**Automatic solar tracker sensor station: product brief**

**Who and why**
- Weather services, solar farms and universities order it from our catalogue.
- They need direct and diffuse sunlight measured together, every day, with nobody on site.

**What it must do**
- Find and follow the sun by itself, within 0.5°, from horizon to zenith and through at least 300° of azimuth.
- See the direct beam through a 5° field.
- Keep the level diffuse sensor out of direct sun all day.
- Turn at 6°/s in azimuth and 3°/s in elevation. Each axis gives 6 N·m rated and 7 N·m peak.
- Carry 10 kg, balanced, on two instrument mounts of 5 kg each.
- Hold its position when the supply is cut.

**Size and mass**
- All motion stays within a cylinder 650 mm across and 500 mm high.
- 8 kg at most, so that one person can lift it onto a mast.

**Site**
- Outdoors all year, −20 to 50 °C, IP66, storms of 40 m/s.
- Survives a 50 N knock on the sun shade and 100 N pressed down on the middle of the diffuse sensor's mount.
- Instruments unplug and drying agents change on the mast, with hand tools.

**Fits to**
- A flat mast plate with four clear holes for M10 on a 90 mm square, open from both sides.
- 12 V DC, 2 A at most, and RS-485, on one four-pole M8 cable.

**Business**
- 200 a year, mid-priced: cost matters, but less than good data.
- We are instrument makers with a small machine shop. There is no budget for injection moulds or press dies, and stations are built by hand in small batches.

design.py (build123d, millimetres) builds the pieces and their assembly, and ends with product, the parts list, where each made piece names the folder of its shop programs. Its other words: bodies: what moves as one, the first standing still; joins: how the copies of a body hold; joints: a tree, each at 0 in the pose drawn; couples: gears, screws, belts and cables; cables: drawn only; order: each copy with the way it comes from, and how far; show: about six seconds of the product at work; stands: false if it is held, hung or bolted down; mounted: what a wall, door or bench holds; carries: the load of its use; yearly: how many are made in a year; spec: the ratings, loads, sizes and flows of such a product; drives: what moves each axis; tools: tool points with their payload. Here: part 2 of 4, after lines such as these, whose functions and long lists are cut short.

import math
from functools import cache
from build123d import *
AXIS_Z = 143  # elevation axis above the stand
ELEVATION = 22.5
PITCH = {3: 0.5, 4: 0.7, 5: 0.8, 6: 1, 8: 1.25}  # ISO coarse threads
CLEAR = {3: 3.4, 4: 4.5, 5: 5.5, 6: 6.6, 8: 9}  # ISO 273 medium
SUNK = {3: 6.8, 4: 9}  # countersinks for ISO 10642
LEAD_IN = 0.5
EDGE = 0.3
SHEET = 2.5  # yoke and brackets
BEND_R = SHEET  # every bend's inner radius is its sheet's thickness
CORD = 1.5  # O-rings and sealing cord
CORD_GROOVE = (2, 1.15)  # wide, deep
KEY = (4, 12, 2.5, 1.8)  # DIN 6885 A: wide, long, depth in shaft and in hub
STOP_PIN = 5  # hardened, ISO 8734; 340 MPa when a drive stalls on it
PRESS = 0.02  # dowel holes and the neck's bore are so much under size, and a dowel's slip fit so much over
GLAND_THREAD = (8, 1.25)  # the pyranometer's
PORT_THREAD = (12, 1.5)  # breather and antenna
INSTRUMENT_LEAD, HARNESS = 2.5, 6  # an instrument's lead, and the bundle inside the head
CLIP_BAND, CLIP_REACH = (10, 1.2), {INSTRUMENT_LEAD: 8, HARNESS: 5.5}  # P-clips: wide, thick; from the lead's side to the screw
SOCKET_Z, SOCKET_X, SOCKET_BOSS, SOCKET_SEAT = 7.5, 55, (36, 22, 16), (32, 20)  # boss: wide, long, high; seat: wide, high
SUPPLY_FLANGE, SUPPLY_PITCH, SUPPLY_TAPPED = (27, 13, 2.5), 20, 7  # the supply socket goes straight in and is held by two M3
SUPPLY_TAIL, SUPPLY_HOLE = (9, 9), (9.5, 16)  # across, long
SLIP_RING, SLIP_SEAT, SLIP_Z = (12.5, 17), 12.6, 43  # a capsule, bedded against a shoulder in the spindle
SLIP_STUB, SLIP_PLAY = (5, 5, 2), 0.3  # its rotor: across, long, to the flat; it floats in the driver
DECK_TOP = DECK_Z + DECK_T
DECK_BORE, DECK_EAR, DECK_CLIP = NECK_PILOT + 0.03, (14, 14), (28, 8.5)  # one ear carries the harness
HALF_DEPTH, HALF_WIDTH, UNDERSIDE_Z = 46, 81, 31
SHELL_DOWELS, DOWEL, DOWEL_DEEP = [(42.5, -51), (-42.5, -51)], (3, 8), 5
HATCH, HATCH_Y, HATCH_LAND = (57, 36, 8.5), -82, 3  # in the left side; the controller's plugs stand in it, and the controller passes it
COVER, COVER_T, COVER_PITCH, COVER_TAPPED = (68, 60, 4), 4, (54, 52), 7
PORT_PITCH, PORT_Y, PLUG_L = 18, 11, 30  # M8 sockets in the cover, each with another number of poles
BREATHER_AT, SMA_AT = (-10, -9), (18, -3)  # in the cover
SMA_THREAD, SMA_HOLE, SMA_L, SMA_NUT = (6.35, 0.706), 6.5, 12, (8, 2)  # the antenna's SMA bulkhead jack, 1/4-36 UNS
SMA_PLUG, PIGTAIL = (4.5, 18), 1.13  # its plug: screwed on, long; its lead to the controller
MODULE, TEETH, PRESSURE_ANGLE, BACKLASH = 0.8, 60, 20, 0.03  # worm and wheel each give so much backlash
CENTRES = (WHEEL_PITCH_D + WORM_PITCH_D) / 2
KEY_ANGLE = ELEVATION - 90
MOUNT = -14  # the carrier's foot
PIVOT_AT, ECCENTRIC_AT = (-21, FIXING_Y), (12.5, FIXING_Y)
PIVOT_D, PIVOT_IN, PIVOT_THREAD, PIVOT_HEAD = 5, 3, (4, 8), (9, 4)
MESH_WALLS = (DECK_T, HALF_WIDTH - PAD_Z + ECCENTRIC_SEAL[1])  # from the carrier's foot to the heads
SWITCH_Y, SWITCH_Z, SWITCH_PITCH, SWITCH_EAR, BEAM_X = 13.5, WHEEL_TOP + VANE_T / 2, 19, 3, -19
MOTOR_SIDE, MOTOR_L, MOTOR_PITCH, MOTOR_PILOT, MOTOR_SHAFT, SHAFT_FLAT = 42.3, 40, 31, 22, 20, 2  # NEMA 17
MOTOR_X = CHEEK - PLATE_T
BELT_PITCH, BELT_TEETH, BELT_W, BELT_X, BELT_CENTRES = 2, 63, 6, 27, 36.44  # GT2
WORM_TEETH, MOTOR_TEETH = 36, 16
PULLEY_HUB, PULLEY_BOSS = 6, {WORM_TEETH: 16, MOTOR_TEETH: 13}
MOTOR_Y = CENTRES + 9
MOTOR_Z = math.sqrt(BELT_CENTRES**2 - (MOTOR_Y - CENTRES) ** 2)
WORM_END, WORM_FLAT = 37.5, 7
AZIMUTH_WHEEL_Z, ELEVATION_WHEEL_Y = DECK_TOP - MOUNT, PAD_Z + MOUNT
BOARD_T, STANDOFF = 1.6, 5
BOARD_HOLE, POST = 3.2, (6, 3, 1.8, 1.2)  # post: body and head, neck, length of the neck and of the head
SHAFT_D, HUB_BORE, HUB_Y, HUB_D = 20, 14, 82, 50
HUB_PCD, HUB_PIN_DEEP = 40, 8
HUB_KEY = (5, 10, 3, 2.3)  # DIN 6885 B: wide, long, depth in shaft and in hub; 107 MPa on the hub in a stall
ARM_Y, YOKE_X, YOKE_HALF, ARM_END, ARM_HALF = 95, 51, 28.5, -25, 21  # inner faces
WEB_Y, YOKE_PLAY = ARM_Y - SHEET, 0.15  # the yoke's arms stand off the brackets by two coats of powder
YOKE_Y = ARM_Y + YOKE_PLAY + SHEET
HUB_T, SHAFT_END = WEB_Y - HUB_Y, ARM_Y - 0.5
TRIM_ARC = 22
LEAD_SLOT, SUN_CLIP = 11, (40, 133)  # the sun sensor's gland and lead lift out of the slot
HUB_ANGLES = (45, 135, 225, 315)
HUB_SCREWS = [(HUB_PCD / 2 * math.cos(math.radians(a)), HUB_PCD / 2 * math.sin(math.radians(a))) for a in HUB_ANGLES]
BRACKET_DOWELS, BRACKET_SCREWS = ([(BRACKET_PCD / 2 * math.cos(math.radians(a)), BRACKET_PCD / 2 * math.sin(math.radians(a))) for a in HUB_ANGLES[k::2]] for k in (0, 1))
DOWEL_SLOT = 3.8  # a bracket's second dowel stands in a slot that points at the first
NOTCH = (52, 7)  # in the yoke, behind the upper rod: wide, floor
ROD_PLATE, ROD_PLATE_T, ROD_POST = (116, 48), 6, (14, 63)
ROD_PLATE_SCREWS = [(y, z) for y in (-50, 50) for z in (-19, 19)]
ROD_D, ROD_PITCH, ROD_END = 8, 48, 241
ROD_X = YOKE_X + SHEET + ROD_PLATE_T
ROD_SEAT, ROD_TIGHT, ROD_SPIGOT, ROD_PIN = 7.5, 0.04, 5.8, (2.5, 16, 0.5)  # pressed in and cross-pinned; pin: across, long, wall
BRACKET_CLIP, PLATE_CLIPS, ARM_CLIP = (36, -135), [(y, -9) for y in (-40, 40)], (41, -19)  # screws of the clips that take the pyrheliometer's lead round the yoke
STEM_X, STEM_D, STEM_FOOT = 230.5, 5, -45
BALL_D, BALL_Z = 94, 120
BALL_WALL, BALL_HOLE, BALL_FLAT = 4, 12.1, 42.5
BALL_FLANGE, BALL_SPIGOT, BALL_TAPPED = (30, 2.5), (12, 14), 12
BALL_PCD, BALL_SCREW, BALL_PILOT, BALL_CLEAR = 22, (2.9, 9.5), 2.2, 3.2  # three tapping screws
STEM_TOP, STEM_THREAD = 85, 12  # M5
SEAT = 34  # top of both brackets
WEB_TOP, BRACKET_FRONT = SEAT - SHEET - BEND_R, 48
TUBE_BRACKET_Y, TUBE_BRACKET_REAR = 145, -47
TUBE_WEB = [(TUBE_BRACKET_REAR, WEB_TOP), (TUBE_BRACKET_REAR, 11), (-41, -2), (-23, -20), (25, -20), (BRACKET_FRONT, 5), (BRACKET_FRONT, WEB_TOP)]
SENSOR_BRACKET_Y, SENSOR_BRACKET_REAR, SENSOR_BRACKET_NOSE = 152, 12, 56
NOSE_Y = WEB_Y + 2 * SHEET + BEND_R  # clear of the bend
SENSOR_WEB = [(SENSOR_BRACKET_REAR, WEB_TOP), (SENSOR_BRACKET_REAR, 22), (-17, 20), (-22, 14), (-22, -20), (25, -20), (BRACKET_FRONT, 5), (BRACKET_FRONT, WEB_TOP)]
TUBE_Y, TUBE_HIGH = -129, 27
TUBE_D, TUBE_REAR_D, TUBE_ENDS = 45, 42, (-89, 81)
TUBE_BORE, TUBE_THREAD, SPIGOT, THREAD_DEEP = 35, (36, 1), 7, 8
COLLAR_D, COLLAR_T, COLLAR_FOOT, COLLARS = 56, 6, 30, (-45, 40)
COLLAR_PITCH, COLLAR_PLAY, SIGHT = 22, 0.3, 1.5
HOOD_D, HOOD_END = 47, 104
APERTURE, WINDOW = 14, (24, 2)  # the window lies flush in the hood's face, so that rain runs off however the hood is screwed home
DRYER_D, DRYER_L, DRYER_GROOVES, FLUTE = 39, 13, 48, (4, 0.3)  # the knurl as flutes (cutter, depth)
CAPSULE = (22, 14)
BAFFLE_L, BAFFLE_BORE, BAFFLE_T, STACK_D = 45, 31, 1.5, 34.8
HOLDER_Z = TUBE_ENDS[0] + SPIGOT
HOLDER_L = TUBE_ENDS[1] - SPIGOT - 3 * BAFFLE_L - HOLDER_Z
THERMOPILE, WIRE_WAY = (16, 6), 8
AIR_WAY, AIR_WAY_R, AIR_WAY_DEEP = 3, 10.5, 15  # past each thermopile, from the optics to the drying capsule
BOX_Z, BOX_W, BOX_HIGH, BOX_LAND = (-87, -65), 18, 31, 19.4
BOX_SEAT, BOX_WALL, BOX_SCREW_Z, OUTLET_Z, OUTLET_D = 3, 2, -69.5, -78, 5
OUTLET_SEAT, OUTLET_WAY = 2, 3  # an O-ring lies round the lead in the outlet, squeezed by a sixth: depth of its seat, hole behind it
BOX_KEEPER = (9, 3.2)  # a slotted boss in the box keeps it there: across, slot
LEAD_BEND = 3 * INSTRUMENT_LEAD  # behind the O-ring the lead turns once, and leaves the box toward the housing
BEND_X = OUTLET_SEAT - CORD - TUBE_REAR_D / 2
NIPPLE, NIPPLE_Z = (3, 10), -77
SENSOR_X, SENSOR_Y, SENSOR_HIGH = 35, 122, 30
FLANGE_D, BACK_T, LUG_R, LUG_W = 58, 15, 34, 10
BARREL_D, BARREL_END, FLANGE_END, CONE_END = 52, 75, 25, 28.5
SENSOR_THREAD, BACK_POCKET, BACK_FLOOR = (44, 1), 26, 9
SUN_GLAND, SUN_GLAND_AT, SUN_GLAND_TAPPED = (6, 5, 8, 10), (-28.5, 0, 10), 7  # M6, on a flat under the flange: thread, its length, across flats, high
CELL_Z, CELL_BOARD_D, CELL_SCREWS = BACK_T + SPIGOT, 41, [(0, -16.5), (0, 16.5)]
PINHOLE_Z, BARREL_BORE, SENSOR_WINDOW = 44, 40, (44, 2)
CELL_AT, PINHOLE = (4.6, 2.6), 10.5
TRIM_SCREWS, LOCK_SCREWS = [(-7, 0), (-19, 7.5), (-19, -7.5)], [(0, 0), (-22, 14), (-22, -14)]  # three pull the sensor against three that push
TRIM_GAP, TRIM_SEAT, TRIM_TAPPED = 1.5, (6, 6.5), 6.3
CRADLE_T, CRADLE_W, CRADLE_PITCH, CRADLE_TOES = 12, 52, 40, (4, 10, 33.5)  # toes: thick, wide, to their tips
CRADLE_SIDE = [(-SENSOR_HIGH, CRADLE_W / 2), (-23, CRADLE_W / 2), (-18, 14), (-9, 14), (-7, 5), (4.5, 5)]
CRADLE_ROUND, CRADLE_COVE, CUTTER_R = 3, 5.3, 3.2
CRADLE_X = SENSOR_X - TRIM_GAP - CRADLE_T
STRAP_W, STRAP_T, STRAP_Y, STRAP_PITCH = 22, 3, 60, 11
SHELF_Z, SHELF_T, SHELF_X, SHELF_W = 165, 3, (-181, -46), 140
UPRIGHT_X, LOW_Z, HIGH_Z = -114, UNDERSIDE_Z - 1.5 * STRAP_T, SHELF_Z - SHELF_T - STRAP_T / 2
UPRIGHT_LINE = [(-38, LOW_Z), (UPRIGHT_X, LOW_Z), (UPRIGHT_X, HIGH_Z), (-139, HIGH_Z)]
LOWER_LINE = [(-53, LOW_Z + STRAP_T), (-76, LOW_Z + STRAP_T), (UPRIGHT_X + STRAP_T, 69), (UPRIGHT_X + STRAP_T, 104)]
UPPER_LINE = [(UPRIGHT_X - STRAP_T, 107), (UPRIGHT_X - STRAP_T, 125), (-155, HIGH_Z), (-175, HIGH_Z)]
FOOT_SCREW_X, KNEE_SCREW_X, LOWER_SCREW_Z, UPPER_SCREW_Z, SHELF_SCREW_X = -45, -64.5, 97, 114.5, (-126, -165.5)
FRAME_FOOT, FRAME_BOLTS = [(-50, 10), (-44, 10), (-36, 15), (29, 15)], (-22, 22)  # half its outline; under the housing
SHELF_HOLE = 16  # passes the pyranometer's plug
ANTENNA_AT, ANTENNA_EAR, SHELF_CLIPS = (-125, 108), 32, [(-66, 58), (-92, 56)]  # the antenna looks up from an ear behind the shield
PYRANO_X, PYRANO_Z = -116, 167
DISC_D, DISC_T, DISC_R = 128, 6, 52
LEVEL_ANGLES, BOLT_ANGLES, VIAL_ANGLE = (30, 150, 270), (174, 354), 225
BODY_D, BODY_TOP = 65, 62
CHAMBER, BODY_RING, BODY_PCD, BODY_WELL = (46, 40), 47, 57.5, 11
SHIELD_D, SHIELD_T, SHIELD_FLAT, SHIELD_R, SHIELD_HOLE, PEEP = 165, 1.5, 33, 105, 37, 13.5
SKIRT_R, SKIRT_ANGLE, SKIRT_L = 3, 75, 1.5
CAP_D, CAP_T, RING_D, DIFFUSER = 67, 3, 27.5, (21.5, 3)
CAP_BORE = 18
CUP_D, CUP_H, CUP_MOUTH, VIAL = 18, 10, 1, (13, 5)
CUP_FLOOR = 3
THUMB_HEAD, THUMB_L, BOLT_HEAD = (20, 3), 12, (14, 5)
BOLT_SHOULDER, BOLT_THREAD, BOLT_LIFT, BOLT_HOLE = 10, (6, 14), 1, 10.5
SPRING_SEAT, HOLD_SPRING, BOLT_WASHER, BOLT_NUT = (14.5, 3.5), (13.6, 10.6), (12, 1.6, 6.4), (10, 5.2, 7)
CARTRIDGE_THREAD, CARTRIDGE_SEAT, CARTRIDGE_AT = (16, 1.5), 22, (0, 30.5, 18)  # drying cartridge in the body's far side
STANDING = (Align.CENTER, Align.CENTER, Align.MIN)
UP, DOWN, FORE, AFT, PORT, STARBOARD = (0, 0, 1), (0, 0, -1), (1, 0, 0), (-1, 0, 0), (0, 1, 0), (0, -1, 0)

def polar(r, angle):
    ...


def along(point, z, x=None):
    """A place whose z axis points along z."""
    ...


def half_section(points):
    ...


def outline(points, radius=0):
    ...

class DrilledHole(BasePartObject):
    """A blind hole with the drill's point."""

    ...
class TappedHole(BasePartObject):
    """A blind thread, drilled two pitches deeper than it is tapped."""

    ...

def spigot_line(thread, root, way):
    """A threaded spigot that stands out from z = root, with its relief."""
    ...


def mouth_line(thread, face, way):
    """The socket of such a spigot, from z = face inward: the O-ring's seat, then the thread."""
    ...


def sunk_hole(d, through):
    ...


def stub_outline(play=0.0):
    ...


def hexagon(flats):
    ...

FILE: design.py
HUB_LINE = [(HUB_BORE, 0, EDGE), (HUB_D, 0, LEAD_IN), (HUB_D, HUB_T, LEAD_IN), (HUB_BORE, HUB_T, EDGE)]
HUB_SET_WAYS = [(1, 0, 0), (0, 1, 0)]  # on the key and square to it; they take up its play


def make_hub():
    with BuildPart() as hub:
        revolve(half_section(HUB_LINE), Axis.Z)
        Box(HUB_BORE / 2 + HUB_KEY[3], HUB_KEY[0], HUB_T, align=(Align.MIN, Align.CENTER, Align.MIN), mode=Mode.SUBTRACT)
        for spots, d in ((HUB_SCREWS, 4), (BRACKET_SCREWS, 3), (BRACKET_DOWELS, DOWEL[0] - PRESS)):
            with Locations(*spots):
                Hole(d / 2)
        with Locations(*[along((x * HUB_D / 2, y * HUB_D / 2, HUB_T / 2), (x, y, 0)) for x, y, _ in HUB_SET_WAYS]):
            Hole(5 / 2, HUB_D / 2 - 3)
        with Locations(along((0, -HUB_D / 2, HUB_T / 2), STARBOARD)):
            DrilledHole(STOP_PIN - PRESS, HUB_PIN_DEEP + 0.5)
    return hub.part


def bent(line, thick=SHEET):
    """The section of a sheet about its middle line."""
    with BuildSketch() as section:
        with BuildLine() as middle:
            FilletPolyline(*line, radius=1.5 * thick)
        add(Face(middle.wire().offset_2d(thick / 2, side=Side.LEFT, closed=True)))
        add(Face(middle.wire().offset_2d(thick / 2, side=Side.RIGHT, closed=True)))
    return section.sketch


def arm_outline(front):
    """An arm of the yoke, x toward the sun, with the slots that trim the ball."""
    with BuildSketch() as arm:
        add(outline([(ARM_END, -ARM_HALF), (YOKE_X - BEND_R, -YOKE_HALF), (front, -YOKE_HALF), (front, YOKE_HALF), (YOKE_X - BEND_R, YOKE_HALF), (ARM_END, ARM_HALF)]))
        for a in HUB_ANGLES:
            SlotArc(Edge.make_circle(HUB_PCD / 2, start_angle=a, end_angle=a + TRIM_ARC), CLEAR[4], mode=Mode.SUBTRACT)
    return arm.sketch


YOKE_LINE = [(x, side * (YOKE_Y - SHEET / 2)) for x, side in ((ARM_END, -1), (YOKE_X + SHEET / 2, -1), (YOKE_X + SHEET / 2, 1), (ARM_END, 1))]


def make_yoke():
    with BuildPart() as yoke:
        extrude(bent(YOKE_LINE), YOKE_HALF, both=True)
        extrude(Plane.XZ * arm_outline(2 * YOKE_X), 2 * ARM_Y, both=True, mode=Mode.INTERSECT)
        with BuildSketch(Plane.YZ.offset(YOKE_X)):
            with Locations((0, NOTCH[1] + YOKE_HALF)):
                RectangleRounded(NOTCH[0], 2 * YOKE_HALF, 2)
        extrude(amount=SHEET, both=True, mode=Mode.SUBTRACT)
        with Locations(*[along((YOKE_X, y, z), AFT) for y, z in ROD_PLATE_SCREWS]):
            add(sunk_hole(3, SHEET), mode=Mode.SUBTRACT)
        with Locations(along((ARM_CLIP[0], YOKE_Y, ARM_CLIP[1]), PORT)):
            Hole(4 / 2, 2 * SHEET)
    return yoke.part


def web_outline(points):
    with BuildSketch() as web:
        add(outline([*points, (points[-1][0], 2 * SEAT), (points[0][0], 2 * SEAT)]))
        Circle((HUB_BORE + 0.3) / 2, mode=Mode.SUBTRACT)
        with Locations(*HUB_SCREWS):
            Circle(CLEAR[4] / 2, mode=Mode.SUBTRACT)
    return web.sketch


def bracket_line(reach):
    """y from the hub's face."""
    way = math.copysign(1, reach)
    return [(way * SHEET / 2, -SEAT), (way * SHEET / 2, SEAT - SHEET / 2), (reach - way * WEB_Y, SEAT - SHEET / 2)]


def on_web(spots, way):
    """Spots of a hub, on the outer face of its bracket's web. way: 1 left, -1 right."""
    return [(way * b, way * SHEET, a) for a, b in spots]


def dowel_slot(way):
    first, second = map(Vector, on_web(BRACKET_DOWELS, way))
    with BuildSketch(Plane(second, first - second, (0, way, 0))) as slot:
        SlotOverall(DOWEL_SLOT, DOWEL[0] + PRESS)
    return slot.sketch


def web_fixings(way):
    with BuildPart() as holes:
        with Locations(*[along(spot, (0, way, 0)) for spot in on_web(BRACKET_SCREWS, way)]):
            add(sunk_hole(3, SHEET))
        with Locations(along(on_web(BRACKET_DOWELS, way)[0], (0, way, 0))):
            Cylinder((DOWEL[0] + PRESS) / 2, 3 * SHEET)
        extrude(dowel_slot(way), -SHEET)
    return holes.part


COLLAR_SCREWS = [(x + COLLAR_T / 2, TUBE_Y + s * COLLAR_PITCH / 2) for x in COLLARS for s in (-1, 1)]
CRADLE_SCREWS = [(CRADLE_X + CRADLE_T / 2, SENSOR_Y + s * CRADLE_PITCH / 2) for s in (-1, 1)]


def make_tube_bracket():
    with BuildPart() as bracket:
        extrude(Plane.YZ * bent(bracket_line(-TUBE_BRACKET_Y)), 2 * BRACKET_FRONT, both=True)
        extrude(Plane.XZ * web_outline(TUBE_WEB), WEB_Y, both=True, mode=Mode.INTERSECT)
        with Locations(*[(x, y + WEB_Y, SEAT) for x, y in COLLAR_SCREWS]):
            Hole(CLEAR[3] / 2, 2 * SHEET)
        with Locations((BRACKET_CLIP[0], BRACKET_CLIP[1] + WEB_Y, SEAT)):
            Hole(4 / 2, 2 * SHEET)
        add(web_fixings(-1), mode=Mode.SUBTRACT)
    return bracket.part


def make_sensor_bracket():
    with BuildPart() as bracket:
        extrude(Plane.YZ * bent(bracket_line(SENSOR_BRACKET_Y)), 2 * BRACKET_FRONT, both=True)
        extrude(Plane.XZ * web_outline(SENSOR_WEB), WEB_Y, both=True, mode=Mode.INTERSECT)
        with Locations((BRACKET_FRONT, NOSE_Y - WEB_Y, SEAT - SHEET)):
            Box(SENSOR_BRACKET_NOSE - BRACKET_FRONT, SENSOR_BRACKET_Y - NOSE_Y, SHEET, align=Align.MIN)
        with Locations(*[(x, y - WEB_Y, SEAT) for x, y in CRADLE_SCREWS]):
            Hole(CLEAR[3] / 2, 2 * SHEET)
        with BuildSketch(Plane.XY.offset(SEAT)):
            SlotCenterPoint((SENSOR_BRACKET_NOSE, SENSOR_Y - WEB_Y), (SENSOR_X + SUN_GLAND_AT[2], SENSOR_Y - WEB_Y), LEAD_SLOT)
        extrude(amount=-SHEET, mode=Mode.SUBTRACT)
        with Locations((SUN_CLIP[0], SUN_CLIP[1] - WEB_Y, SEAT)):
            Hole(4 / 2, 2 * SHEET)
        add(web_fixings(1), mode=Mode.SUBTRACT)
    return bracket.part


ROD_SEATS, ROD_PINS = [(0, s * ROD_PITCH / 2) for s in (-1, 1)], [((0, s * ROD_POST[1] / 2, ROD_PLATE_T / 2), (0, s, 0)) for s in (-1, 1)]


def make_rod_plate():
    with BuildPart() as plate:
        with BuildSketch():
            RectangleRounded(*ROD_PLATE, 2)
            RectangleRounded(*ROD_POST, 3)
        extrude(amount=ROD_PLATE_T)
        for spots, d in ((ROD_SEATS, ROD_SEAT), (ROD_PLATE_SCREWS, 3), (PLATE_CLIPS, 4)):
            with Locations(*spots):
                Hole(d / 2)
        with Locations(*[along(*pin) for pin in ROD_PINS]):
            DrilledHole(ROD_PIN[0], ROD_PIN[1] + 1)
    return plate.part


ROD_L = ROD_END - ROD_X
ROD_LINE = [(0, -ROD_SPIGOT), (ROD_SEAT + ROD_TIGHT, -ROD_SPIGOT, EDGE), (ROD_SEAT + ROD_TIGHT, 0), (ROD_D, 0), (ROD_D, ROD_L, LEAD_IN), (0, ROD_L)]


def make_rod():
    with BuildPart() as rod:
        revolve(half_section(ROD_LINE), Axis.Z)
        with Locations(along((0, 0, -ROD_PLATE_T / 2), FORE)):
            Hole(ROD_PIN[0] / 2)
        with Locations(along((0, 0, STEM_X - ROD_X), FORE)):
            Hole((STEM_D + 0.1) / 2)
        with Locations((0, 0, ROD_L)):
            Hole(4 / 2, ROD_END - STEM_X)
    return rod.part


STEM_L = STEM_TOP - STEM_FOOT
STEM_LINE = [(0, 0), (STEM_D, 0, 0.8), (STEM_D, STEM_L, LEAD_IN), (0, STEM_L)]


def make_stem():
    with BuildPart() as stem:
        revolve(half_section(STEM_LINE), Axis.Z)
    return stem.part


def ball_form(wall=0.0):
    with BuildPart() as form:
        Sphere(BALL_D / 2 - wall)
        split(bisect_by=Plane.XY.offset(wall - BALL_FLAT))
    return form.part


BALL_SCREWS = [polar(BALL_PCD / 2, a) for a in (0, 120, 240)]


def make_ball():
    with BuildPart() as ball:
        add(ball_form())
        add(ball_form(BALL_WALL), mode=Mode.SUBTRACT)
        with Locations((0, 0, -BALL_FLAT)):
            Hole(BALL_HOLE / 2, 2 * BALL_WALL)
            with Locations(*BALL_SCREWS):
                Hole(BALL_PILOT / 2, BALL_WALL + 0.5)
    return ball.part


BALL_FLANGE_LINE = [(0, -BALL_FLANGE[1]), (BALL_FLANGE[0], -BALL_FLANGE[1], EDGE), (BALL_FLANGE[0], 0, EDGE), (BALL_SPIGOT[0], 0), (*BALL_SPIGOT, LEAD_IN), (0, BALL_SPIGOT[1])]


def make_ball_flange():
    """Spreads the stem's moment over the ball's wall."""
    with BuildPart() as flange:
        revolve(half_section(BALL_FLANGE_LINE), Axis.Z)
        with Locations(along((0, 0, -BALL_FLANGE[1]), DOWN)):
            TappedHole(STEM_D, BALL_TAPPED)
        with Locations(*BALL_SCREWS):
            Hole(BALL_CLEAR / 2)
    return flange.part


# ================================================================ pyrheliometer
TUBE_LINE = [*mouth_line(TUBE_THREAD, TUBE_ENDS[0], 1)[::-1], (TUBE_REAR_D, TUBE_ENDS[0], LEAD_IN), (TUBE_REAR_D, COLLARS[0]), (TUBE_D, COLLARS[0], EDGE), (TUBE_D, TUBE_ENDS[1], EDGE),
             *mouth_line(TUBE_THREAD, TUBE_ENDS[1], -1), (TUBE_BORE, TUBE_ENDS[1] - THREAD_DEEP), (TUBE_BORE, TUBE_ENDS[0] + THREAD_DEEP)]


def make_tube():
    with BuildPart() as tube:
        revolve(half_section(TUBE_LINE), Axis.Z)
        for z, d in ((OUTLET_Z, OUTLET_WAY), (BOX_SCREW_Z, CLEAR[3])):
            with Locations(along((-TUBE_REAR_D / 2, 0, z), AFT)):
                Hole(d / 2, TUBE_REAR_D / 4)
        with Locations(along((-TUBE_REAR_D / 2, 0, OUTLET_Z), AFT)):
            DrilledHole(OUTLET_D, OUTLET_SEAT)
            CounterSinkHole(OUTLET_WAY / 2, OUTLET_D / 2 + LEAD_IN, OUTLET_SEAT, 90)
    return tube.part


HOOD_L = HOOD_END - TUBE_ENDS[1]
WINDOW_Z = HOOD_L - WINDOW[1]
HOOD_LINE = [*spigot_line(TUBE_THREAD, 0, -1)[::-1], (HOOD_D, 0, EDGE), (HOOD_D, HOOD_L, LEAD_IN), (WINDOW[0] + 0.4, HOOD_L, EDGE),
             (WINDOW[0] + 0.4, WINDOW_Z), (APERTURE, WINDOW_Z), (APERTURE, WINDOW_Z - BAFFLE_T), (BAFFLE_BORE - 3, WINDOW_Z - BAFFLE_T), (BAFFLE_BORE - 3, -SPIGOT)]


def make_hood():
    with BuildPart() as hood:
        revolve(half_section(HOOD_LINE), Axis.Z)
    return hood.part


DRYER_LINE = [(0, -DRYER_L), (DRYER_D, -DRYER_L, 1), (DRYER_D, 0, EDGE), *spigot_line(TUBE_THREAD, 0, 1), (CAPSULE[0] + 0.5, SPIGOT, EDGE), (CAPSULE[0] + 0.5, SPIGOT - CAPSULE[1] - 0.2), (0, SPIGOT - CAPSULE[1] - 0.2)]


def make_dryer():
    with BuildPart() as cap:
        revolve(half_section(DRYER_LINE), Axis.Z)
        with BuildSketch():
            with PolarLocations((DRYER_D + FLUTE[0]) / 2 - FLUTE[1], DRYER_GROOVES):
                Circle(FLUTE[0] / 2)
        extrude(amount=-DRYER_L, mode=Mode.SUBTRACT)
    return cap.part


BAFFLE_LINE = [(APERTURE, 0), (STACK_D, 0, EDGE), (STACK_D, BAFFLE_L, EDGE), (BAFFLE_BORE, BAFFLE_L), (BAFFLE_BORE, BAFFLE_T), (APERTURE, BAFFLE_T)]


def make_baffle():
    with BuildPart() as baffle:
        revolve(half_section(BAFFLE_LINE), Axis.Z)
    return baffle.part


HOLDER_ROOM = (20, 8)  # for the wires
HOLDER_LINE = [(HOLDER_ROOM[0], 0), (STACK_D, 0, EDGE), (STACK_D, HOLDER_L, EDGE), (THERMOPILE[0] + 0.1, HOLDER_L, EDGE), (THERMOPILE[0] + 0.1, HOLDER_L - THERMOPILE[1]),
               (WIRE_WAY, HOLDER_L - THERMOPILE[1]), (WIRE_WAY, HOLDER_ROOM[1]), HOLDER_ROOM]


def make_holder():
    with BuildPart() as holder:
        revolve(half_section(HOLDER_LINE), Axis.Z)
        with Locations(along((-STACK_D / 2, 0, OUTLET_Z - HOLDER_Z), AFT)):
            Hole(OUTLET_D / 2, STACK_D / 4)
        with Locations(along((-STACK_D / 2, 0, BOX_SCREW_Z - HOLDER_Z), AFT)):
            TappedHole(3, 6.5)
        with Locations((AIR_WAY_R, 0, HOLDER_L)):
            DrilledHole(AIR_WAY, AIR_WAY_DEEP)
    return holder.part


def make_terminal_box():
    with BuildPart() as box:
        with BuildSketch(Plane.XY.offset(BOX_Z[0])):
            add(outline([(-BOX_HIGH, -BOX_W / 2), (-BOX_LAND, -BOX_W / 2), (-BOX_LAND, BOX_W / 2), (-BOX_HIGH, BOX_W / 2)]))
            Circle(TUBE_REAR_D / 2, mode=Mode.SUBTRACT)
        extrude(amount=BOX_Z[1] - BOX_Z[0], dir=(0, 0, 1))
        with Locations((BOX_WALL - BOX_HIGH, 0, BOX_Z[0] + BOX_WALL)):
            Box(BOX_HIGH, BOX_W - 2 * BOX_WALL, BOX_SCREW_Z - 4.5 - BOX_Z[0] - BOX_WALL, align=(Align.MIN, Align.CENTER, Align.MIN), mode=Mode.SUBTRACT)
        with BuildSketch(Plane.YZ.offset(BOX_WALL - BOX_HIGH)):
            with Locations((0, OUTLET_Z)):
                Circle(BOX_KEEPER[0] / 2)
            SlotCenterPoint((-BOX_KEEPER[0] / 2, OUTLET_Z), (0, OUTLET_Z), BOX_KEEPER[1], mode=Mode.SUBTRACT)
        extrude(amount=BOX_HIGH - BOX_WALL - TUBE_REAR_D / 2)
        with Locations(along((-BOX_HIGH, 0, BOX_SCREW_Z), AFT)):
            Hole(SUNK[3] / 2, BOX_SEAT)
            with Locations((0, 0, -BOX_SEAT)):
                add(sunk_hole(3, BOX_HIGH), mode=Mode.SUBTRACT)
        with Locations(along((-BOX_HIGH, 0, NIPPLE_Z), AFT)):
            Hole((NIPPLE[0] + 0.2) / 2, 2 * BOX_WALL)
        with Locations(along((BEND_X - LEAD_BEND, -BOX_W / 2, OUTLET_Z), STARBOARD)):
            Hole(OUTLET_WAY / 2, (BOX_W - BOX_KEEPER[0]) / 2)
    return box.part


SIGHT_R = (COLLAR_D + TUBE_D) / 4


def make_collar():
    with BuildPart() as collar:
        with BuildSketch():
            Circle(COLLAR_D / 2)
            Rectangle(TUBE_HIGH, COLLAR_FOOT, align=(Align.MAX, Align.CENTER))
            with Locations((-TUBE_HIGH, 0)):
                Rectangle(COLLAR_D, COLLAR_D, align=(Align.MAX, Align.CENTER), mode=Mode.SUBTRACT)
            Circle((TUBE_D + COLLAR_PLAY) / 2, mode=Mode.SUBTRACT)
        extrude(amount=COLLAR_T)
        with Locations((SIGHT_R, 0)):
            Hole(SIGHT / 2)
        with Locations(*[along((-TUBE_HIGH, s * COLLAR_PITCH / 2, COLLAR_T / 2), AFT) for s in (-1, 1)]):
            TappedHole(3, 4.3)
        with Locations(along((0, -COLLAR_D / 2, COLLAR_T / 2), STARBOARD)):
            Hole(3 / 2, 8)
    return collar.part


# ================================================================ sun sensor
def cradle_outline():
    with BuildSketch() as cradle:
        add(outline([*[(x, -y) for x, y in CRADLE_SIDE], *CRADLE_SIDE[::-1]]))
        for picked, radius in ((CRADLE_SIDE[2::2], CRADLE_COVE), (CRADLE_SIDE[1::2], CRADLE_ROUND)):
            fillet([v for v in cradle.vertices() if any(math.dist((v.X, abs(v.Y)), point) < 0.01 for point in picked)], radius)
    return cradle.sketch


CRADLE_FOOT = [(-SENSOR_HIGH, s * CRADLE_PITCH / 2, CRADLE_T / 2) for s in (-1, 1)]


def make_cradle():
    thick, wide, long = CRADLE_TOES
    with BuildPart() as cradle:
        extrude(cradle_outline(), CRADLE_T, dir=UP)
        with Locations(*[(-SENSOR_HIGH, s * (CRADLE_W - wide) / 2) for s in (-1, 1)]):
            Box(thick, wide, long, align=(Align.MIN, Align.CENTER, Align.MIN))
        with Locations(*[along((x, y, 0), DOWN) for x, y in TRIM_SCREWS]):
            CounterBoreHole(CLEAR[3] / 2, TRIM_SEAT[0] / 2, TRIM_SEAT[1])
        with Locations(*LOCK_SCREWS):
            Hole(3 / 2)
        with Locations(*[along(spot, AFT) for spot in CRADLE_FOOT]):
            TappedHole(3, TRIM_TAPPED)
    return cradle.part


def back_outline():
    with BuildSketch() as back:
        Circle(FLANGE_D / 2)
        with PolarLocations(LUG_R - LUG_W, 3):
            RectangleRounded(2 * LUG_W, LUG_W, 2)
        fillet([v for v in back.vertices() if abs(math.hypot(v.X, v.Y) - FLANGE_D / 2) < 0.01], CUTTER_R)
        with Locations(SUN_GLAND_AT[:2]):
            Rectangle(LUG_W, FLANGE_D, align=(Align.MAX, Align.CENTER), mode=Mode.SUBTRACT)
    return back.sketch


BACK_LINE = [(0, 0), (2 * LUG_R + 1, 0), (2 * LUG_R + 1, BACK_T), *spigot_line(SENSOR_THREAD, BACK_T, 1), (BACK_POCKET, CELL_Z, EDGE), (BACK_POCKET, BACK_FLOOR), (0, BACK_FLOOR)]


SUN_GLAND_DRILLED = -SUN_GLAND_AT[0] - BACK_POCKET / 2 + 1


def make_sensor_back():
    with BuildPart() as back:
        revolve(half_section(BACK_LINE), Axis.Z)
        extrude(back_outline(), BARREL_END, mode=Mode.INTERSECT)
        with Locations(*[along((x, y, 0), DOWN) for x, y in TRIM_SCREWS]):
            TappedHole(3, TRIM_TAPPED)
        with Locations(*[(x, y, CELL_Z) for x, y in CELL_SCREWS]):
            TappedHole(3, 6)
        with Locations(along(SUN_GLAND_AT, AFT)):
            TappedHole(SUN_GLAND[0], SUN_GLAND_TAPPED, drilled=SUN_GLAND_DRILLED)
    return back.part


SENSOR_WINDOW_Z = BARREL_END - SENSOR_WINDOW[1]  # flush, so that rain runs off
BARREL_LINE = [(d, z - BACK_T, *c) for d, z, *c in [
    *mouth_line(SENSOR_THREAD, BACK_T, 1)[::-1], (FLANGE_D, BACK_T, EDGE), (FLANGE_D, FLANGE_END), (BARREL_D, CONE_END), (BARREL_D, BARREL_END, 1), (SENSOR_WINDOW[0] + 0.6, BARREL_END, EDGE),
    (SENSOR_WINDOW[0] + 0.6, SENSOR_WINDOW_Z), (BARREL_BORE, SENSOR_WINDOW_Z), (BARREL_BORE, PINHOLE_Z + BAFFLE_T), (PINHOLE, PINHOLE_Z + BAFFLE_T), (PINHOLE, PINHOLE_Z),
    (SENSOR_THREAD[0] - 1, PINHOLE_Z), (SENSOR_THREAD[0] - 1, BACK_T + THREAD_DEEP)]]


def make_barrel():
    with BuildPart() as barrel:
        revolve(half_section(BARREL_LINE), Axis.Z)
    return barrel.part


def make_cell_board():
    with BuildPart() as board:
        with BuildSketch():
            Circle(CELL_BOARD_D / 2)
        extrude(amount=BOARD_T)
        with Locations(*CELL_SCREWS):
            Hole(3.2 / 2)
    return board.part

# ================================================================ frame
def pair(x, z, way):
    """Two screws side by side across a strap."""
    return [along((x, s * STRAP_PITCH / 2, z), way) for s in (-1, 1)]


UPRIGHT_HOLES = [(FOOT_SCREW_X, LOW_Z, UP, 3), (KNEE_SCREW_X, LOW_Z, UP, 3), (UPRIGHT_X, LOWER_SCREW_Z, AFT, CLEAR[3]), (UPRIGHT_X, UPPER_SCREW_Z, AFT, 3), (SHELF_SCREW_X[0], HIGH_Z, UP, CLEAR[3])]
LOWER_HOLES = [(KNEE_SCREW_X, LOW_Z + STRAP_T, UP, CLEAR[3]), (UPRIGHT_X + STRAP_T, LOWER_SCREW_Z, AFT, 3)]
UPPER_HOLES = [(UPRIGHT_X - STRAP_T, UPPER_SCREW_Z, AFT, CLEAR[3]), (SHELF_SCREW_X[1], HIGH_Z, UP, CLEAR[3])]


def strap(line, holes):
    """A bent strap, with its origin at the start of its middle line."""
    x0, z0 = line[0]
    with BuildPart() as piece:
        extrude(Plane.XZ * bent([(x - x0, z - z0) for x, z in line], STRAP_T), STRAP_W / 2, both=True)
        for x, z, way, d in holes:
            with Locations(*pair(x - x0, z - z0, way)):
                Hole(d / 2, STRAP_T)
    return piece.part


def make_upright():
    return strap(UPRIGHT_LINE, UPRIGHT_HOLES)


def make_lower_brace():
    return strap(LOWER_LINE, LOWER_HOLES)


def make_upper_brace():
    return strap(UPPER_LINE, UPPER_HOLES)


def make_frame_foot():
    with BuildPart() as foot:
        with BuildSketch():
            add(outline([*[(x, -y) for x, y in FRAME_FOOT], *FRAME_FOOT[::-1]], 1.5))
            with Locations((FOOT_SCREW_X, 0)):
                with GridLocations(0, STRAP_PITCH, 1, 2):
                    Circle(CLEAR[3] / 2, mode=Mode.SUBTRACT)
            with Locations(*[(x, 0) for x in FRAME_BOLTS]):
                Circle(CLEAR[4] / 2, mode=Mode.SUBTRACT)
        extrude(amount=STRAP_T)
    return foot.part


SHELF_SCREWS = [(x - PYRANO_X, side * STRAP_Y + s * STRAP_PITCH / 2) for x in SHELF_SCREW_X for side in (-1, 1) for s in (-1, 1)]
PYRANO_BOLTS = [polar(DISC_R, a) for a in BOLT_ANGLES]
SHELF_THREADS = [((x - PYRANO_X, y), thread) for (x, y), thread in ((ANTENNA_AT, PORT_THREAD), *[(spot, (4, PITCH[4])) for spot in SHELF_CLIPS])]


def make_shelf():
    with BuildPart() as shelf:
        with BuildSketch():
            with Locations((sum(SHELF_X) / 2 - PYRANO_X, 0)):
                RectangleRounded(SHELF_X[1] - SHELF_X[0], SHELF_W, 1)
            with Locations((ANTENNA_AT[0] - PYRANO_X, 0)):
                SlotCenterPoint((0, ANTENNA_AT[1] / 2), (0, ANTENNA_AT[1]), ANTENNA_EAR)
            Circle(SHELF_HOLE / 2, mode=Mode.SUBTRACT)
        extrude(amount=SHELF_T)
        for spot, thread in SHELF_THREADS:
            with Locations(spot):
                Hole(thread[0] / 2)
        with Locations(*SHELF_SCREWS):
            Hole(3 / 2)
        with Locations(*PYRANO_BOLTS):
            Hole(CLEAR[BOLT_THREAD[0]] / 2)
    return shelf.part


# ================================================================ pyranometer
LEVEL_SCREWS = [polar(DISC_R, a) for a in LEVEL_ANGLES]
BODY_SCREWS = [polar(BODY_PCD / 2, a) for a in LEVEL_ANGLES]
VIAL_AT = polar(DISC_R, VIAL_ANGLE)


def make_disc():
    with BuildPart() as disc:
        Cylinder(DISC_D / 2, DISC_T, align=STANDING)
        for spots, d in ((LEVEL_SCREWS, 5), ([VIAL_AT], 3), ([(0, 0)], GLAND_THREAD[0])):
            with Locations(*spots):
                Hole(d / 2)
        with Locations(*[along((x, y, 0), DOWN) for x, y in BODY_SCREWS]):
            add(sunk_hole(3, DISC_T), mode=Mode.SUBTRACT)
        with Locations(*[(x, y, DISC_T) for x, y in PYRANO_BOLTS]):
            CounterBoreHole(BOLT_HOLE / 2, SPRING_SEAT[0] / 2, SPRING_SEAT[1])
    return disc.part


BOLT_NECK = PYRANO_Z - SHELF_Z + DISC_T + BOLT_LIFT  # from the shelf to the head
BOLT_RELIEF = (BOLT_THREAD[0] - 1.4 * PITCH[BOLT_THREAD[0]], 2)
BOLT_LINE = [(0, -BOLT_THREAD[1]), (BOLT_THREAD[0], -BOLT_THREAD[1], 0.7), (BOLT_THREAD[0], -BOLT_RELIEF[1]), (BOLT_RELIEF[0], -BOLT_RELIEF[1]), (BOLT_RELIEF[0], 0), (BOLT_SHOULDER, 0), (BOLT_SHOULDER, BOLT_NECK),
             (BOLT_HEAD[0] + 2, BOLT_NECK), (BOLT_HEAD[0] + 2, BOLT_NECK + BOLT_HEAD[1], 0.8), (0, BOLT_NECK + BOLT_HEAD[1])]


def make_fixing_bolt():
    """The shoulder stands on z = 0."""
    with BuildPart() as bolt:
        revolve(half_section(BOLT_LINE), Axis.Z)
        extrude(hexagon(BOLT_HEAD[0]), 2 * BOLT_NECK, both=True, mode=Mode.INTERSECT)
    return bolt.part


BODY_H = BODY_TOP - DISC_T
PYRANO_CELL_Z = BODY_H - BODY_WELL - 1
BODY_LINE = [(BODY_RING + 2 * CORD, 0), (BODY_D, 0, EDGE), (BODY_D, BODY_H, LEAD_IN), *mouth_line(TUBE_THREAD, BODY_H, -1), (TUBE_BORE, BODY_H - THREAD_DEEP), (TUBE_BORE, BODY_H - BODY_WELL),
             (THERMOPILE[0] + 0.1, BODY_H - BODY_WELL), (THERMOPILE[0] + 0.1, PYRANO_CELL_Z), (WIRE_WAY, PYRANO_CELL_Z), (WIRE_WAY, CHAMBER[1]), CHAMBER, (CHAMBER[0], CORD_GROOVE[1]), (BODY_RING + 2 * CORD, CORD_GROOVE[1])]


def make_pyranometer_body():
    with BuildPart() as body:
        revolve(half_section(BODY_LINE), Axis.Z)
        with Locations(*[along((x, y, 0), DOWN) for x, y in BODY_SCREWS]):
            TappedHole(3, 7.5)
        with Locations((AIR_WAY_R, 0, BODY_H - BODY_WELL)):
            Hole(AIR_WAY / 2, BODY_H - BODY_WELL - CHAMBER[1] + 1)
        with Locations(along(CARTRIDGE_AT, PORT)):
            Cylinder(CARTRIDGE_SEAT / 2, BODY_D / 2, align=STANDING, mode=Mode.SUBTRACT)
            Hole(CARTRIDGE_THREAD[0] / 2, CARTRIDGE_AT[1] / 2)
    return body.part


SHIELD_SLOPE = math.degrees(math.asin((SHIELD_D / 2 - SHIELD_FLAT - polar(SKIRT_R, SKIRT_ANGLE)[1] - polar(SKIRT_L, SKIRT_ANGLE)[0]) / (SHIELD_R - SKIRT_R)))


def shield_point(slope, under, beyond=0):
    """Where the shield falls at that slope, so far under its top face, and so much further along the skirt."""
    z, r = polar(SHIELD_R - SKIRT_R, min(slope, SHIELD_SLOPE))
    (up, out), (on, down) = polar(SKIRT_R - under, slope), polar(beyond, slope)
    return SHIELD_FLAT + r + out + on, SHIELD_T - SHIELD_R + z + up - down


def make_shield():
    with BuildPart() as shield:
        with BuildSketch(Plane.XZ):
            with BuildLine():
                Polyline((SHIELD_FLAT, 0), (SHIELD_HOLE / 2, 0), (SHIELD_HOLE / 2, SHIELD_T), (SHIELD_FLAT, SHIELD_T))
                for under in (0, SHIELD_T):
                    for a, b in ((0, SHIELD_SLOPE), (SHIELD_SLOPE, SKIRT_ANGLE)):
                        ThreePointArc(*[shield_point(slope, under) for slope in (a, (a + b) / 2, b)])
                Polyline(*[shield_point(SKIRT_ANGLE, *at) for at in ((0, 0), (0, SKIRT_L), (SHIELD_T, SKIRT_L), (SHIELD_T, 0))])
            make_face()
        revolve(axis=Axis.Z)
        with Locations(VIAL_AT):  # to see the level through
            Hole(PEEP / 2)
    return shield.part


CAP_LINE = [*spigot_line(TUBE_THREAD, -SHIELD_T, -1)[::-1], (SHIELD_HOLE - 0.4, -SHIELD_T), (SHIELD_HOLE - 0.4, 0), (CAP_D, 0), (CAP_D, CAP_T, 0.8), (RING_D, CAP_T), (RING_D, CAP_T - DIFFUSER[1]), (CAP_BORE, CAP_T - DIFFUSER[1]), (CAP_BORE, -SHIELD_T - SPIGOT)]


def make_cap():
    with BuildPart() as cap:
        revolve(half_section(CAP_LINE), Axis.Z)
    return cap.part


CUP_LINE = [(CLEAR[3], 0), (CUP_D, 0, EDGE), (CUP_D, CUP_H, LEAD_IN), (VIAL[0] + 0.2, CUP_H, CUP_MOUTH), (VIAL[0] + 0.2, CUP_FLOOR), (SUNK[3], CUP_FLOOR), (CLEAR[3], CUP_FLOOR - (SUNK[3] - CLEAR[3]) / 2)]


def make_cup():
    with BuildPart() as cup:
        revolve(half_section(CUP_LINE), Axis.Z)
    return cup.part


# ================================================================ bought parts
def make_round(points):
    with BuildPart() as piece:
        revolve(half_section(points), Axis.Z)
    return piece.part


def make_plain(d, high, bore=0):
    return make_round([(bore, 0), (d, 0), (d, high), (bore, high)])


def make_dowel(d, long):
    return make_round([(0, 0), (d, 0, d / 10), (d, long, d / 10), (0, long)])


@cache
def make_screw(kind, d, long):
    """Button (ISO 7380), cap (ISO 4762), countersunk (ISO 10642) or set screw (ISO 4026), with its socket."""
    wide, high, key = {"button": (1.9 * d, 0.55 * d, {3: 2, 4: 2.5}), "cap": (1.5 * d + 1, d, {3: 2.5, 4: 3}), "sunk": (2.24 * d, 0, {3: 2, 4: 2.5}), "set": (d, 0, {3: 1.5, 4: 2, 5: 2.5})}[kind]
    head = {"button": [(d, 0), (wide, 0), (wide, 0.15 * high), (0.9 * wide, 0.42 * high), (0.7 * wide, 0.76 * high), (0.44 * wide, high)],
            "cap": [(d, 0), (wide, 0), (wide, high, d / 10)], "sunk": [(d, (d - wide) / 2), (wide, 0)], "set": [(d, 0)]}[kind]
    with BuildPart() as screw:
        revolve(half_section([(0, -long), (d, -long, 0.12 * d), *head, (0, high)]), Axis.Z)
        with BuildSketch(Plane.XY.offset(high)):
            RegularPolygon(key[d] / 2, 6, major_radius=False)
        extrude(amount=-0.4 * d, mode=Mode.SUBTRACT)
    return screw.part


def make_hexagon(flats, high, line):
    """A turned part with a hexagon from z = 0 to high."""
    with BuildPart() as piece:
        extrude(hexagon(flats), high)
        revolve(half_section([(0, 0), (1.16 * flats, 0), (1.16 * flats, high, 0.07 * flats), (0, high)]), Axis.Z, mode=Mode.INTERSECT)
        if line:
            revolve(half_section(line), Axis.Z)
    return piece.part


def bored(piece, d, z=0, depth=None):
    with BuildPart() as hollow:
        add(piece)
        with Locations((0, 0, z)):
            Hole(d / 2, depth)
    return hollow.part


def stud(d, long):
    return [(0, -long), (d, -long, 0.1 * d), (d, 1), (0, 1)]


def make_bearing_rings(size):
    bore, outside, wide, split_d = size
    return (make_round([(bore, 0, EDGE), (split_d, 0), (split_d, wide), (bore, wide, EDGE)]),
            make_round([(split_d + 0.2, 0.3), (outside - 3, 0.3), (outside - 3, 0), (outside, 0, EDGE), (outside, wide, EDGE), (outside - 3, wide), (outside - 3, wide - 0.3), (split_d + 0.2, wide - 0.3)]))


def make_lip_seal(shaft, outside, wide):
    """The air side lies on z = 0."""
    h = outside - shaft
    return make_round([(shaft + a * h, b * wide) for a, b in [(0.93, 0), (1, 0.1), (1, 0.9), (0.93, 1), (0.74, 1), (0.72, 0.28), (0.3, 0.28), (0.34, 0.8), (0.22, 0.95), (0, 0.72), (0.17, 0.28), (0.18, 0)]])


def make_o_ring(bore):
    with BuildPart() as ring:
        Torus((bore + CORD) / 2, CORD / 2)
    return ring.part


def make_circlip(size, way):
    """way: 1 on a shaft, -1 in a bore."""
    groove, thick, _, lug, back = size
    r = groove / 2
    with BuildPart() as ring:
        with BuildSketch():
            Circle(r)
            with Locations((0, way * 0.2 * back)):
                Circle(r + way * 0.8 * back, mode=Mode.ADD if way > 0 else Mode.SUBTRACT)
            with Locations((0, -r - way * lug / 2)):
                Rectangle(2.6 * lug, lug + 2 * (way > 0))
            Circle(r + lug * (way > 0), mode=Mode.INTERSECT)
            Circle(r - lug * (way < 0), mode=Mode.SUBTRACT)
            Rectangle(lug, 2 * groove, align=(Align.CENTER, Align.MAX), mode=Mode.SUBTRACT)
            with Locations(*[(s * 0.9 * lug, -r - way * 0.45 * lug + (0.9 * lug) ** 2 / groove) for s in (-1, 1)]):
                Circle(0.2 * lug, mode=Mode.SUBTRACT)
        extrude(amount=thick)
    return ring.part


def make_key():
    with BuildPart() as key:
        with BuildSketch():
            SlotOverall(KEY[1], KEY[0])
        extrude(amount=KEY[0])
    return key.part


def make_hub_key():
    with BuildPart() as key:
        Box(HUB_KEY[0], HUB_KEY[0], HUB_KEY[1], align=(Align.MIN, Align.CENTER, Align.MIN))
    return key.part


def make_pivot(wall):
    """A shoulder screw; z = 0 lies under its head."""
    (d, long), (wide, high), end = PIVOT_THREAD, PIVOT_HEAD, -wall - PIVOT_IN
    with BuildPart() as screw:
        revolve(half_section([(0, end - long), (d, end - long, LEAD_IN), (d, end - 2), (d - 1, end - 2), (d - 1, end), (PIVOT_D, end, 0.2), (PIVOT_D, 0), (wide, 0), (wide, high, EDGE), (0, high)]), Axis.Z)
        extrude(Pos(0, 0, high) * hexagon(2.5), -2.5, mode=Mode.SUBTRACT)
    return screw.part


def make_slip_ring():
    """The stator; the rotor stands out of its face at z = 0."""
    d, long = SLIP_RING
    return make_round([(0, -long), (d, -long, EDGE), (d, 0, EDGE), (SLIP_STUB[0] + 0.1, 0), (SLIP_STUB[0] + 0.1, -long / 2), (0, -long / 2)])


def make_slip_rotor():
    with BuildPart() as rotor:
        Cylinder(SLIP_STUB[0] / 2, SLIP_RING[1] / 2 - 0.1, align=(Align.CENTER, Align.CENTER, Align.MAX))
        extrude(stub_outline(), SLIP_STUB[1], dir=UP)
    return rotor.part


def make_motor_body():
    with BuildPart() as body:
        with BuildSketch() as square:
            Rectangle(MOTOR_SIDE, MOTOR_SIDE)
            chamfer(square.vertices(), 4.5)
        extrude(amount=-MOTOR_L)
        Cylinder(MOTOR_PILOT / 2, 2, align=STANDING)
        Hole(2.55, 7)
        with GridLocations(MOTOR_PITCH, MOTOR_PITCH, 2, 2):
            Hole(3 / 2, 4.5)
    return body.part


def make_motor_shaft():
    with BuildPart() as shaft:
        revolve(half_section([(0, -6.8), (5, -6.8), (5, MOTOR_SHAFT, EDGE), (0, MOTOR_SHAFT)]), Axis.Z)
        with Locations((SHAFT_FLAT, 0, MOTOR_SHAFT - 15)):
            Box(5, 5, 15, align=(Align.MIN, Align.CENTER, Align.MIN), mode=Mode.SUBTRACT)
    return shaft.part


def pitch_radius(teeth):
    return teeth * BELT_PITCH / 2 / math.pi


def make_pulley(teeth):
    """GT2; the hub's end lies on z = 0, and a groove and the set screw point along x."""
    r, hub, boss = pitch_radius(teeth) - 0.254, PULLEY_HUB, PULLEY_BOSS[teeth]
    flange = round(2 * r + 3.8)
    with BuildPart() as pulley:
        revolve(half_section([(5, 0, EDGE), (boss, 0), (boss, hub + 1), (2 * r, hub + 1), (2 * r, hub + 8), (flange, hub + 8), (flange, hub + 9), (5, hub + 9, EDGE)]), Axis.Z)
        revolve(half_section([(5, hub), (flange, hub), (flange, hub + 1), (5, hub + 1)]), Axis.Z)
        with BuildSketch(Plane.XY.offset(hub + 1)):
            with PolarLocations(r, teeth):
                add(outline([(0.2, 0.72), (-0.76, 0.5), (-0.76, -0.5), (0.2, -0.72)]))
        extrude(amount=7, mode=Mode.SUBTRACT)
        with Locations(along((boss / 2, 0, hub / 2), FORE)):
            Hole(3 / 2, 7)
    return pulley.part


# The belt is drawn about the worm, x toward the motor; its teeth are set by the worm's pulley.
WORM_TURN = -((90 - KEY_ANGLE) % (360 / TEETH)) * TEETH
BELT_ANGLE = math.degrees(math.atan2(MOTOR_Z, MOTOR_Y - CENTRES))
BELT_R1, BELT_R2 = pitch_radius(WORM_TEETH), pitch_radius(MOTOR_TEETH)
BELT_LEAN = math.asin((BELT_R1 - BELT_R2) / BELT_CENTRES)
BELT_RUN = BELT_CENTRES * math.cos(BELT_LEAN)
BELT_PHASE = ((math.pi / 2 - BELT_LEAN - math.radians(180 + WORM_TURN - BELT_ANGLE)) * BELT_R1) % BELT_PITCH
MOTOR_TURN = BELT_ANGLE + math.degrees(math.pi / 2 - BELT_LEAN - ((BELT_PHASE - BELT_RUN) % BELT_PITCH) / BELT_R2)


def belt_point(s, h):
    """s along the pitch line from the top of the worm's pulley, h outside it."""
    a, wrap = BELT_LEAN, BELT_R2 * (math.pi - 2 * BELT_LEAN)
    if 0 <= s < BELT_RUN:
        return (BELT_R1 + h) * math.sin(a) + s * math.cos(a), (BELT_R1 + h) * math.cos(a) - s * math.sin(a)
    if 0 <= (s := s - BELT_RUN) < wrap:
        t = math.pi / 2 - a - s / BELT_R2
        return BELT_CENTRES + (BELT_R2 + h) * math.cos(t), (BELT_R2 + h) * math.sin(t)
    if 0 <= (s := s - wrap) < BELT_RUN:
        return BELT_CENTRES + (BELT_R2 + h) * math.sin(a) - s * math.cos(a), -(BELT_R2 + h) * math.cos(a) - s * math.sin(a)
    t = a - math.pi / 2 - (s - BELT_RUN) / BELT_R1
    return (BELT_R1 + h) * math.cos(t), (BELT_R1 + h) * math.sin(t)


def make_belt():
    tooth = [(-0.66, -0.25), (-0.42, -0.72), (-0.2, -0.95), (0.2, -0.95), (0.42, -0.72), (0.66, -0.25)]
    wrap, back = BELT_R2 * (math.pi - 2 * BELT_LEAN), 0.38
    top1, top2 = belt_point(0, back), belt_point(BELT_RUN, back)
    with BuildPart() as belt:
        with BuildSketch():
            with BuildLine():
                Line(top1, top2)
                ThreePointArc(top2, belt_point(BELT_RUN + wrap / 2, back), (top2[0], -top2[1]))
                Line((top2[0], -top2[1]), (top1[0], -top1[1]))
                ThreePointArc((top1[0], -top1[1]), (-BELT_R1 - back, 0), top1)
            make_face()
            add(outline([belt_point((BELT_PHASE + k * BELT_PITCH + s) % (BELT_TEETH * BELT_PITCH), h) for k in range(BELT_TEETH) for s, h in tooth]), mode=Mode.SUBTRACT)
        extrude(amount=BELT_W / 2, both=True)
    return belt.part


def make_home_switch():
    """Its foot lies on z = 0, the ears along x."""
    with BuildPart() as switch:
        with BuildSketch():
            SlotOverall(SWITCH_PITCH + 6, 6)
        extrude(amount=SWITCH_EAR)
        Box(12, 6, 10.8, align=STANDING)
        with Locations((0, 0, SWITCH_EAR)):
            Box(3.1, 6, 10, align=STANDING, mode=Mode.SUBTRACT)
        with GridLocations(SWITCH_PITCH, 0, 2, 1):
            Hole(3.3 / 2)
    return switch.part


def make_thumb_screw():
    wide, high = THUMB_HEAD
    with BuildPart() as screw:
        revolve(half_section([(0, -THUMB_L), (5, -THUMB_L, 0.6), (5, 0), (wide, 0, EDGE), (wide, high, EDGE), (0, high)]), Axis.Z)
        with BuildSketch():
            with PolarLocations(wide / 2, 57):
                Rectangle(0.5, 0.5, rotation=45)
        extrude(amount=high, mode=Mode.SUBTRACT)
    return screw.part


def make_tapping_screw():
    d, long = BALL_SCREW
    with BuildPart() as screw:
        revolve(half_section([(0, -long), (0.6, -long), (d, 2.3 - long), (d, 0), (5.5, 0), (5.5, 2.4, 1), (0, 2.4)]), Axis.Z)
        with BuildSketch(Plane.XY.offset(2.4)):
            Rectangle(3, 0.7)
            Rectangle(0.7, 3)
        extrude(amount=-1.4, mode=Mode.SUBTRACT)
    return screw.part


def make_spring_pin():
    d, long, wall = ROD_PIN
    with BuildPart() as pin:
        revolve(half_section([(d - 2 * wall, 0), (d, 0, EDGE), (d, -long, EDGE), (d - 2 * wall, -long)]), Axis.Z)
        Box(0.3, d, 2 * long, align=(Align.CENTER, Align.MAX, Align.CENTER), mode=Mode.SUBTRACT)
    return pin.part


def clip_loop(d):
    """Where a lead runs through its P-clip."""
    return -CLIP_REACH[d] - d / 2, 0, CLIP_BAND[1] + d / 2


def make_clip(d):
    """A P-clip, closed: its screw stands at the origin, and the lead runs along y."""
    (wide, thick), (x, _, z) = CLIP_BAND, clip_loop(d)
    with BuildPart() as clip:
        with BuildSketch(Plane.XZ):
            with Locations((x, 0)):
                Rectangle(wide / 2 - x, 2 * thick, align=Align.MIN)
            with Locations((x, z)):
                Circle(z)
                Circle(d / 2, mode=Mode.SUBTRACT)
        extrude(amount=wide / 2, both=True)
        fillet(clip.edges().filter_by(Axis.Z).group_by(Axis.X)[-1], 0.4 * wide)
        Hole(4.4 / 2)
    return clip.part


def make_post():
    d, neck, long, head = POST
    return make_hexagon(d, STANDOFF, [*stud(3, 6)[:2], (neck, STANDOFF + long), (d, STANDOFF + long), (d, STANDOFF + long + head, EDGE), (0, STANDOFF + long + head)])


def make_cartridge():
    d = CARTRIDGE_THREAD[0]
    return make_hexagon(19, 6, [(0, -26), (d - 2.5, -26, 1), (d - 2.5, -8), (d, -8, 0.8), (d, 1), (0, 1)])


def make_gland():
    return bored(make_hexagon(11, 3.5, [(0, -6), (8, -6, 0.6), (8, 4.5), (11.5, 4.5), (11.5, 13, 2), (0, 13)]), 3.2)


def make_sun_gland():
    d, long, flats, high = SUN_GLAND
    return bored(make_hexagon(flats, 3, [(0, -long), (d, -long, LEAD_IN), (d, 4), (flats, 4), (flats, high, 1.5), (0, high)]), INSTRUMENT_LEAD + 0.1)


def make_supply_socket():
    """The flange's back lies on z = 0, its ears along x."""
    (wide, high, thick), (tail, long) = SUPPLY_FLANGE, SUPPLY_TAIL
    with BuildPart() as socket:
        with BuildSketch():
            SlotOverall(wide, high)
            with GridLocations(SUPPLY_PITCH, 0, 2, 1):
                Circle(CLEAR[3] / 2, mode=Mode.SUBTRACT)
        extrude(amount=thick)
        revolve(half_section([(0, -long), (tail, -long, LEAD_IN), (tail, 1), (8, 1), (8, thick + 8, LEAD_IN), (5.6, thick + 8), (5.6, thick + 1), (0, thick + 1)]), Axis.Z)
    return socket.part


def make_sma_jack():
    """Its flange bears on z = 0 from behind, with an O-ring in its face."""
    flats, high = SMA_NUT
    with BuildPart() as jack:
        extrude(hexagon(flats), -high)
        revolve(half_section([(0, -high - 4), (3, -high - 4), (3, -1), (SMA_THREAD[0], -1), (SMA_THREAD[0], SMA_L, EDGE), (0, SMA_L)]), Axis.Z)
    return jack.part


def make_sma_plug():
    deep, long = SMA_PLUG
    return bored(make_hexagon(SMA_NUT[0], 8, [(0, 6), (6, 6), (6, 11), (4.5, 11), (4.5, long, EDGE), (0, long)]), SMA_THREAD[0], 0, deep)


def make_socket():
    return make_round([(0, -12), (10, -12, 0.5), (10, 0), (13, 0), (13, 3, 0.4), (8, 3), (8, -4), (5.4, -4), (5.4, 2.5), (0, 2.5)])


def make_plug():
    """Moulded on its lead; z = 0 is its socket's seat."""
    return make_round([(5.6, -3.5), (8, -3.5, 0.5), (8, 3), (10, 3, 0.4), (10, 10, 0.4), (9, 10), (9, 21), (5.5, PLUG_L), (0, PLUG_L), (0, 3), (5.6, 3)])


# ================================================================ places
TILT = Pos(0, 0, AXIS_Z) * Rot(0, -ELEVATION, 0)
LEFT, RIGHT = along((0, 0, AXIS_Z), (0, 1, 0), AFT), along((0, 0, AXIS_Z), (0, -1, 0), FORE)
UNITS = [along((0, 0, AZIMUTH_WHEEL_Z), UP, AFT), along((0, ELEVATION_WHEEL_Y, AXIS_Z), (0, -1, 0), AFT)]
WHEELS = [unit * Rot(0, 0, KEY_ANGLE) for unit in UNITS]
across = lambda x, y=0, z=0: along((x, y, z), (1, 0, 0), PORT)  # in a drive unit, square to the worm
WORMS = [unit * across(0, CENTRES) * Rot(0, 0, 180 + WORM_TURN) for unit in UNITS]
ROTORS = [unit * across(MOTOR_X, MOTOR_Y, MOTOR_Z) * Rot(0, 0, MOTOR_TURN) for unit in UNITS]
WORM_PULLEYS = [worm * along((0, 0, WORM_END), DOWN, FORE) for worm in WORMS]
MOTOR_PULLEYS = [rotor * Pos(0, 0, BELT_X - MOTOR_X - PULLEY_HUB - 4.5) for rotor in ROTORS]
SIDES = [TILT * along((0, 0, 0), (0, way, 0), UP) for way in (1, -1)]  # left, right: z outward along the shaft
TUBE = TILT * along((0, TUBE_Y, SEAT + TUBE_HIGH), (1, 0, 0), UP)
SENSOR = TILT * along((SENSOR_X, SENSOR_Y, SEAT + SENSOR_HIGH), (1, 0, 0), UP)
RODS = [TILT * along((ROD_X, 0, s * ROD_PITCH / 2), (1, 0, 0), UP) for s in (-1, 1)]
BALL = TILT * Pos(STEM_X, 0, BALL_Z)
LEGS = [Pos(0, s * STRAP_Y, 0) for s in (1, -1)]
PYRANO = Pos(PYRANO_X, 0, PYRANO_Z)
COVER_FACE = LEFT * Pos(0, HATCH_Y, HALF_WIDTH + COVER_T)
ROD_PLATE_AT = TILT * across(YOKE_X + SHEET)
ANTENNA = Pos(*ANTENNA_AT, SHELF_Z)
HARNESS_CLIP = along((*DECK_CLIP, DECK_TOP), UP, AFT)
LEAD_CLIPS = [TILT * along((*BRACKET_CLIP, SEAT - SHEET), DOWN, (1, -1, 0)), *[ROD_PLATE_AT * along((*spot, ROD_PLATE_T), UP, STARBOARD) for spot in PLATE_CLIPS],
              TILT * along((ARM_CLIP[0], YOKE_Y, ARM_CLIP[1]), PORT, DOWN), *[along((*spot, SHELF_Z - SHELF_T), DOWN, way) for spot, way in zip(SHELF_CLIPS, (AFT, STARBOARD))],
              TILT * along((*SUN_CLIP, SEAT - SHEET), DOWN, STARBOARD)]
PIVOTS, ECCENTRICS = ([unit * along((*spot, MOUNT - wall), DOWN, FORE) for unit, wall in zip(UNITS, MESH_WALLS)] for spot in (PIVOT_AT, ECCENTRIC_AT))
SUPPLY, SMA = along((SOCKET_X, 0, SOCKET_Z), FORE, PORT), COVER_FACE * Pos(*SMA_AT)
BOLTS = [Pos(PYRANO_X + x, y, SHELF_Z) for x, y in PYRANO_BOLTS]
FLIP = Rot(180, 0, 0)
up = lambda z: Pos(0, 0, z)
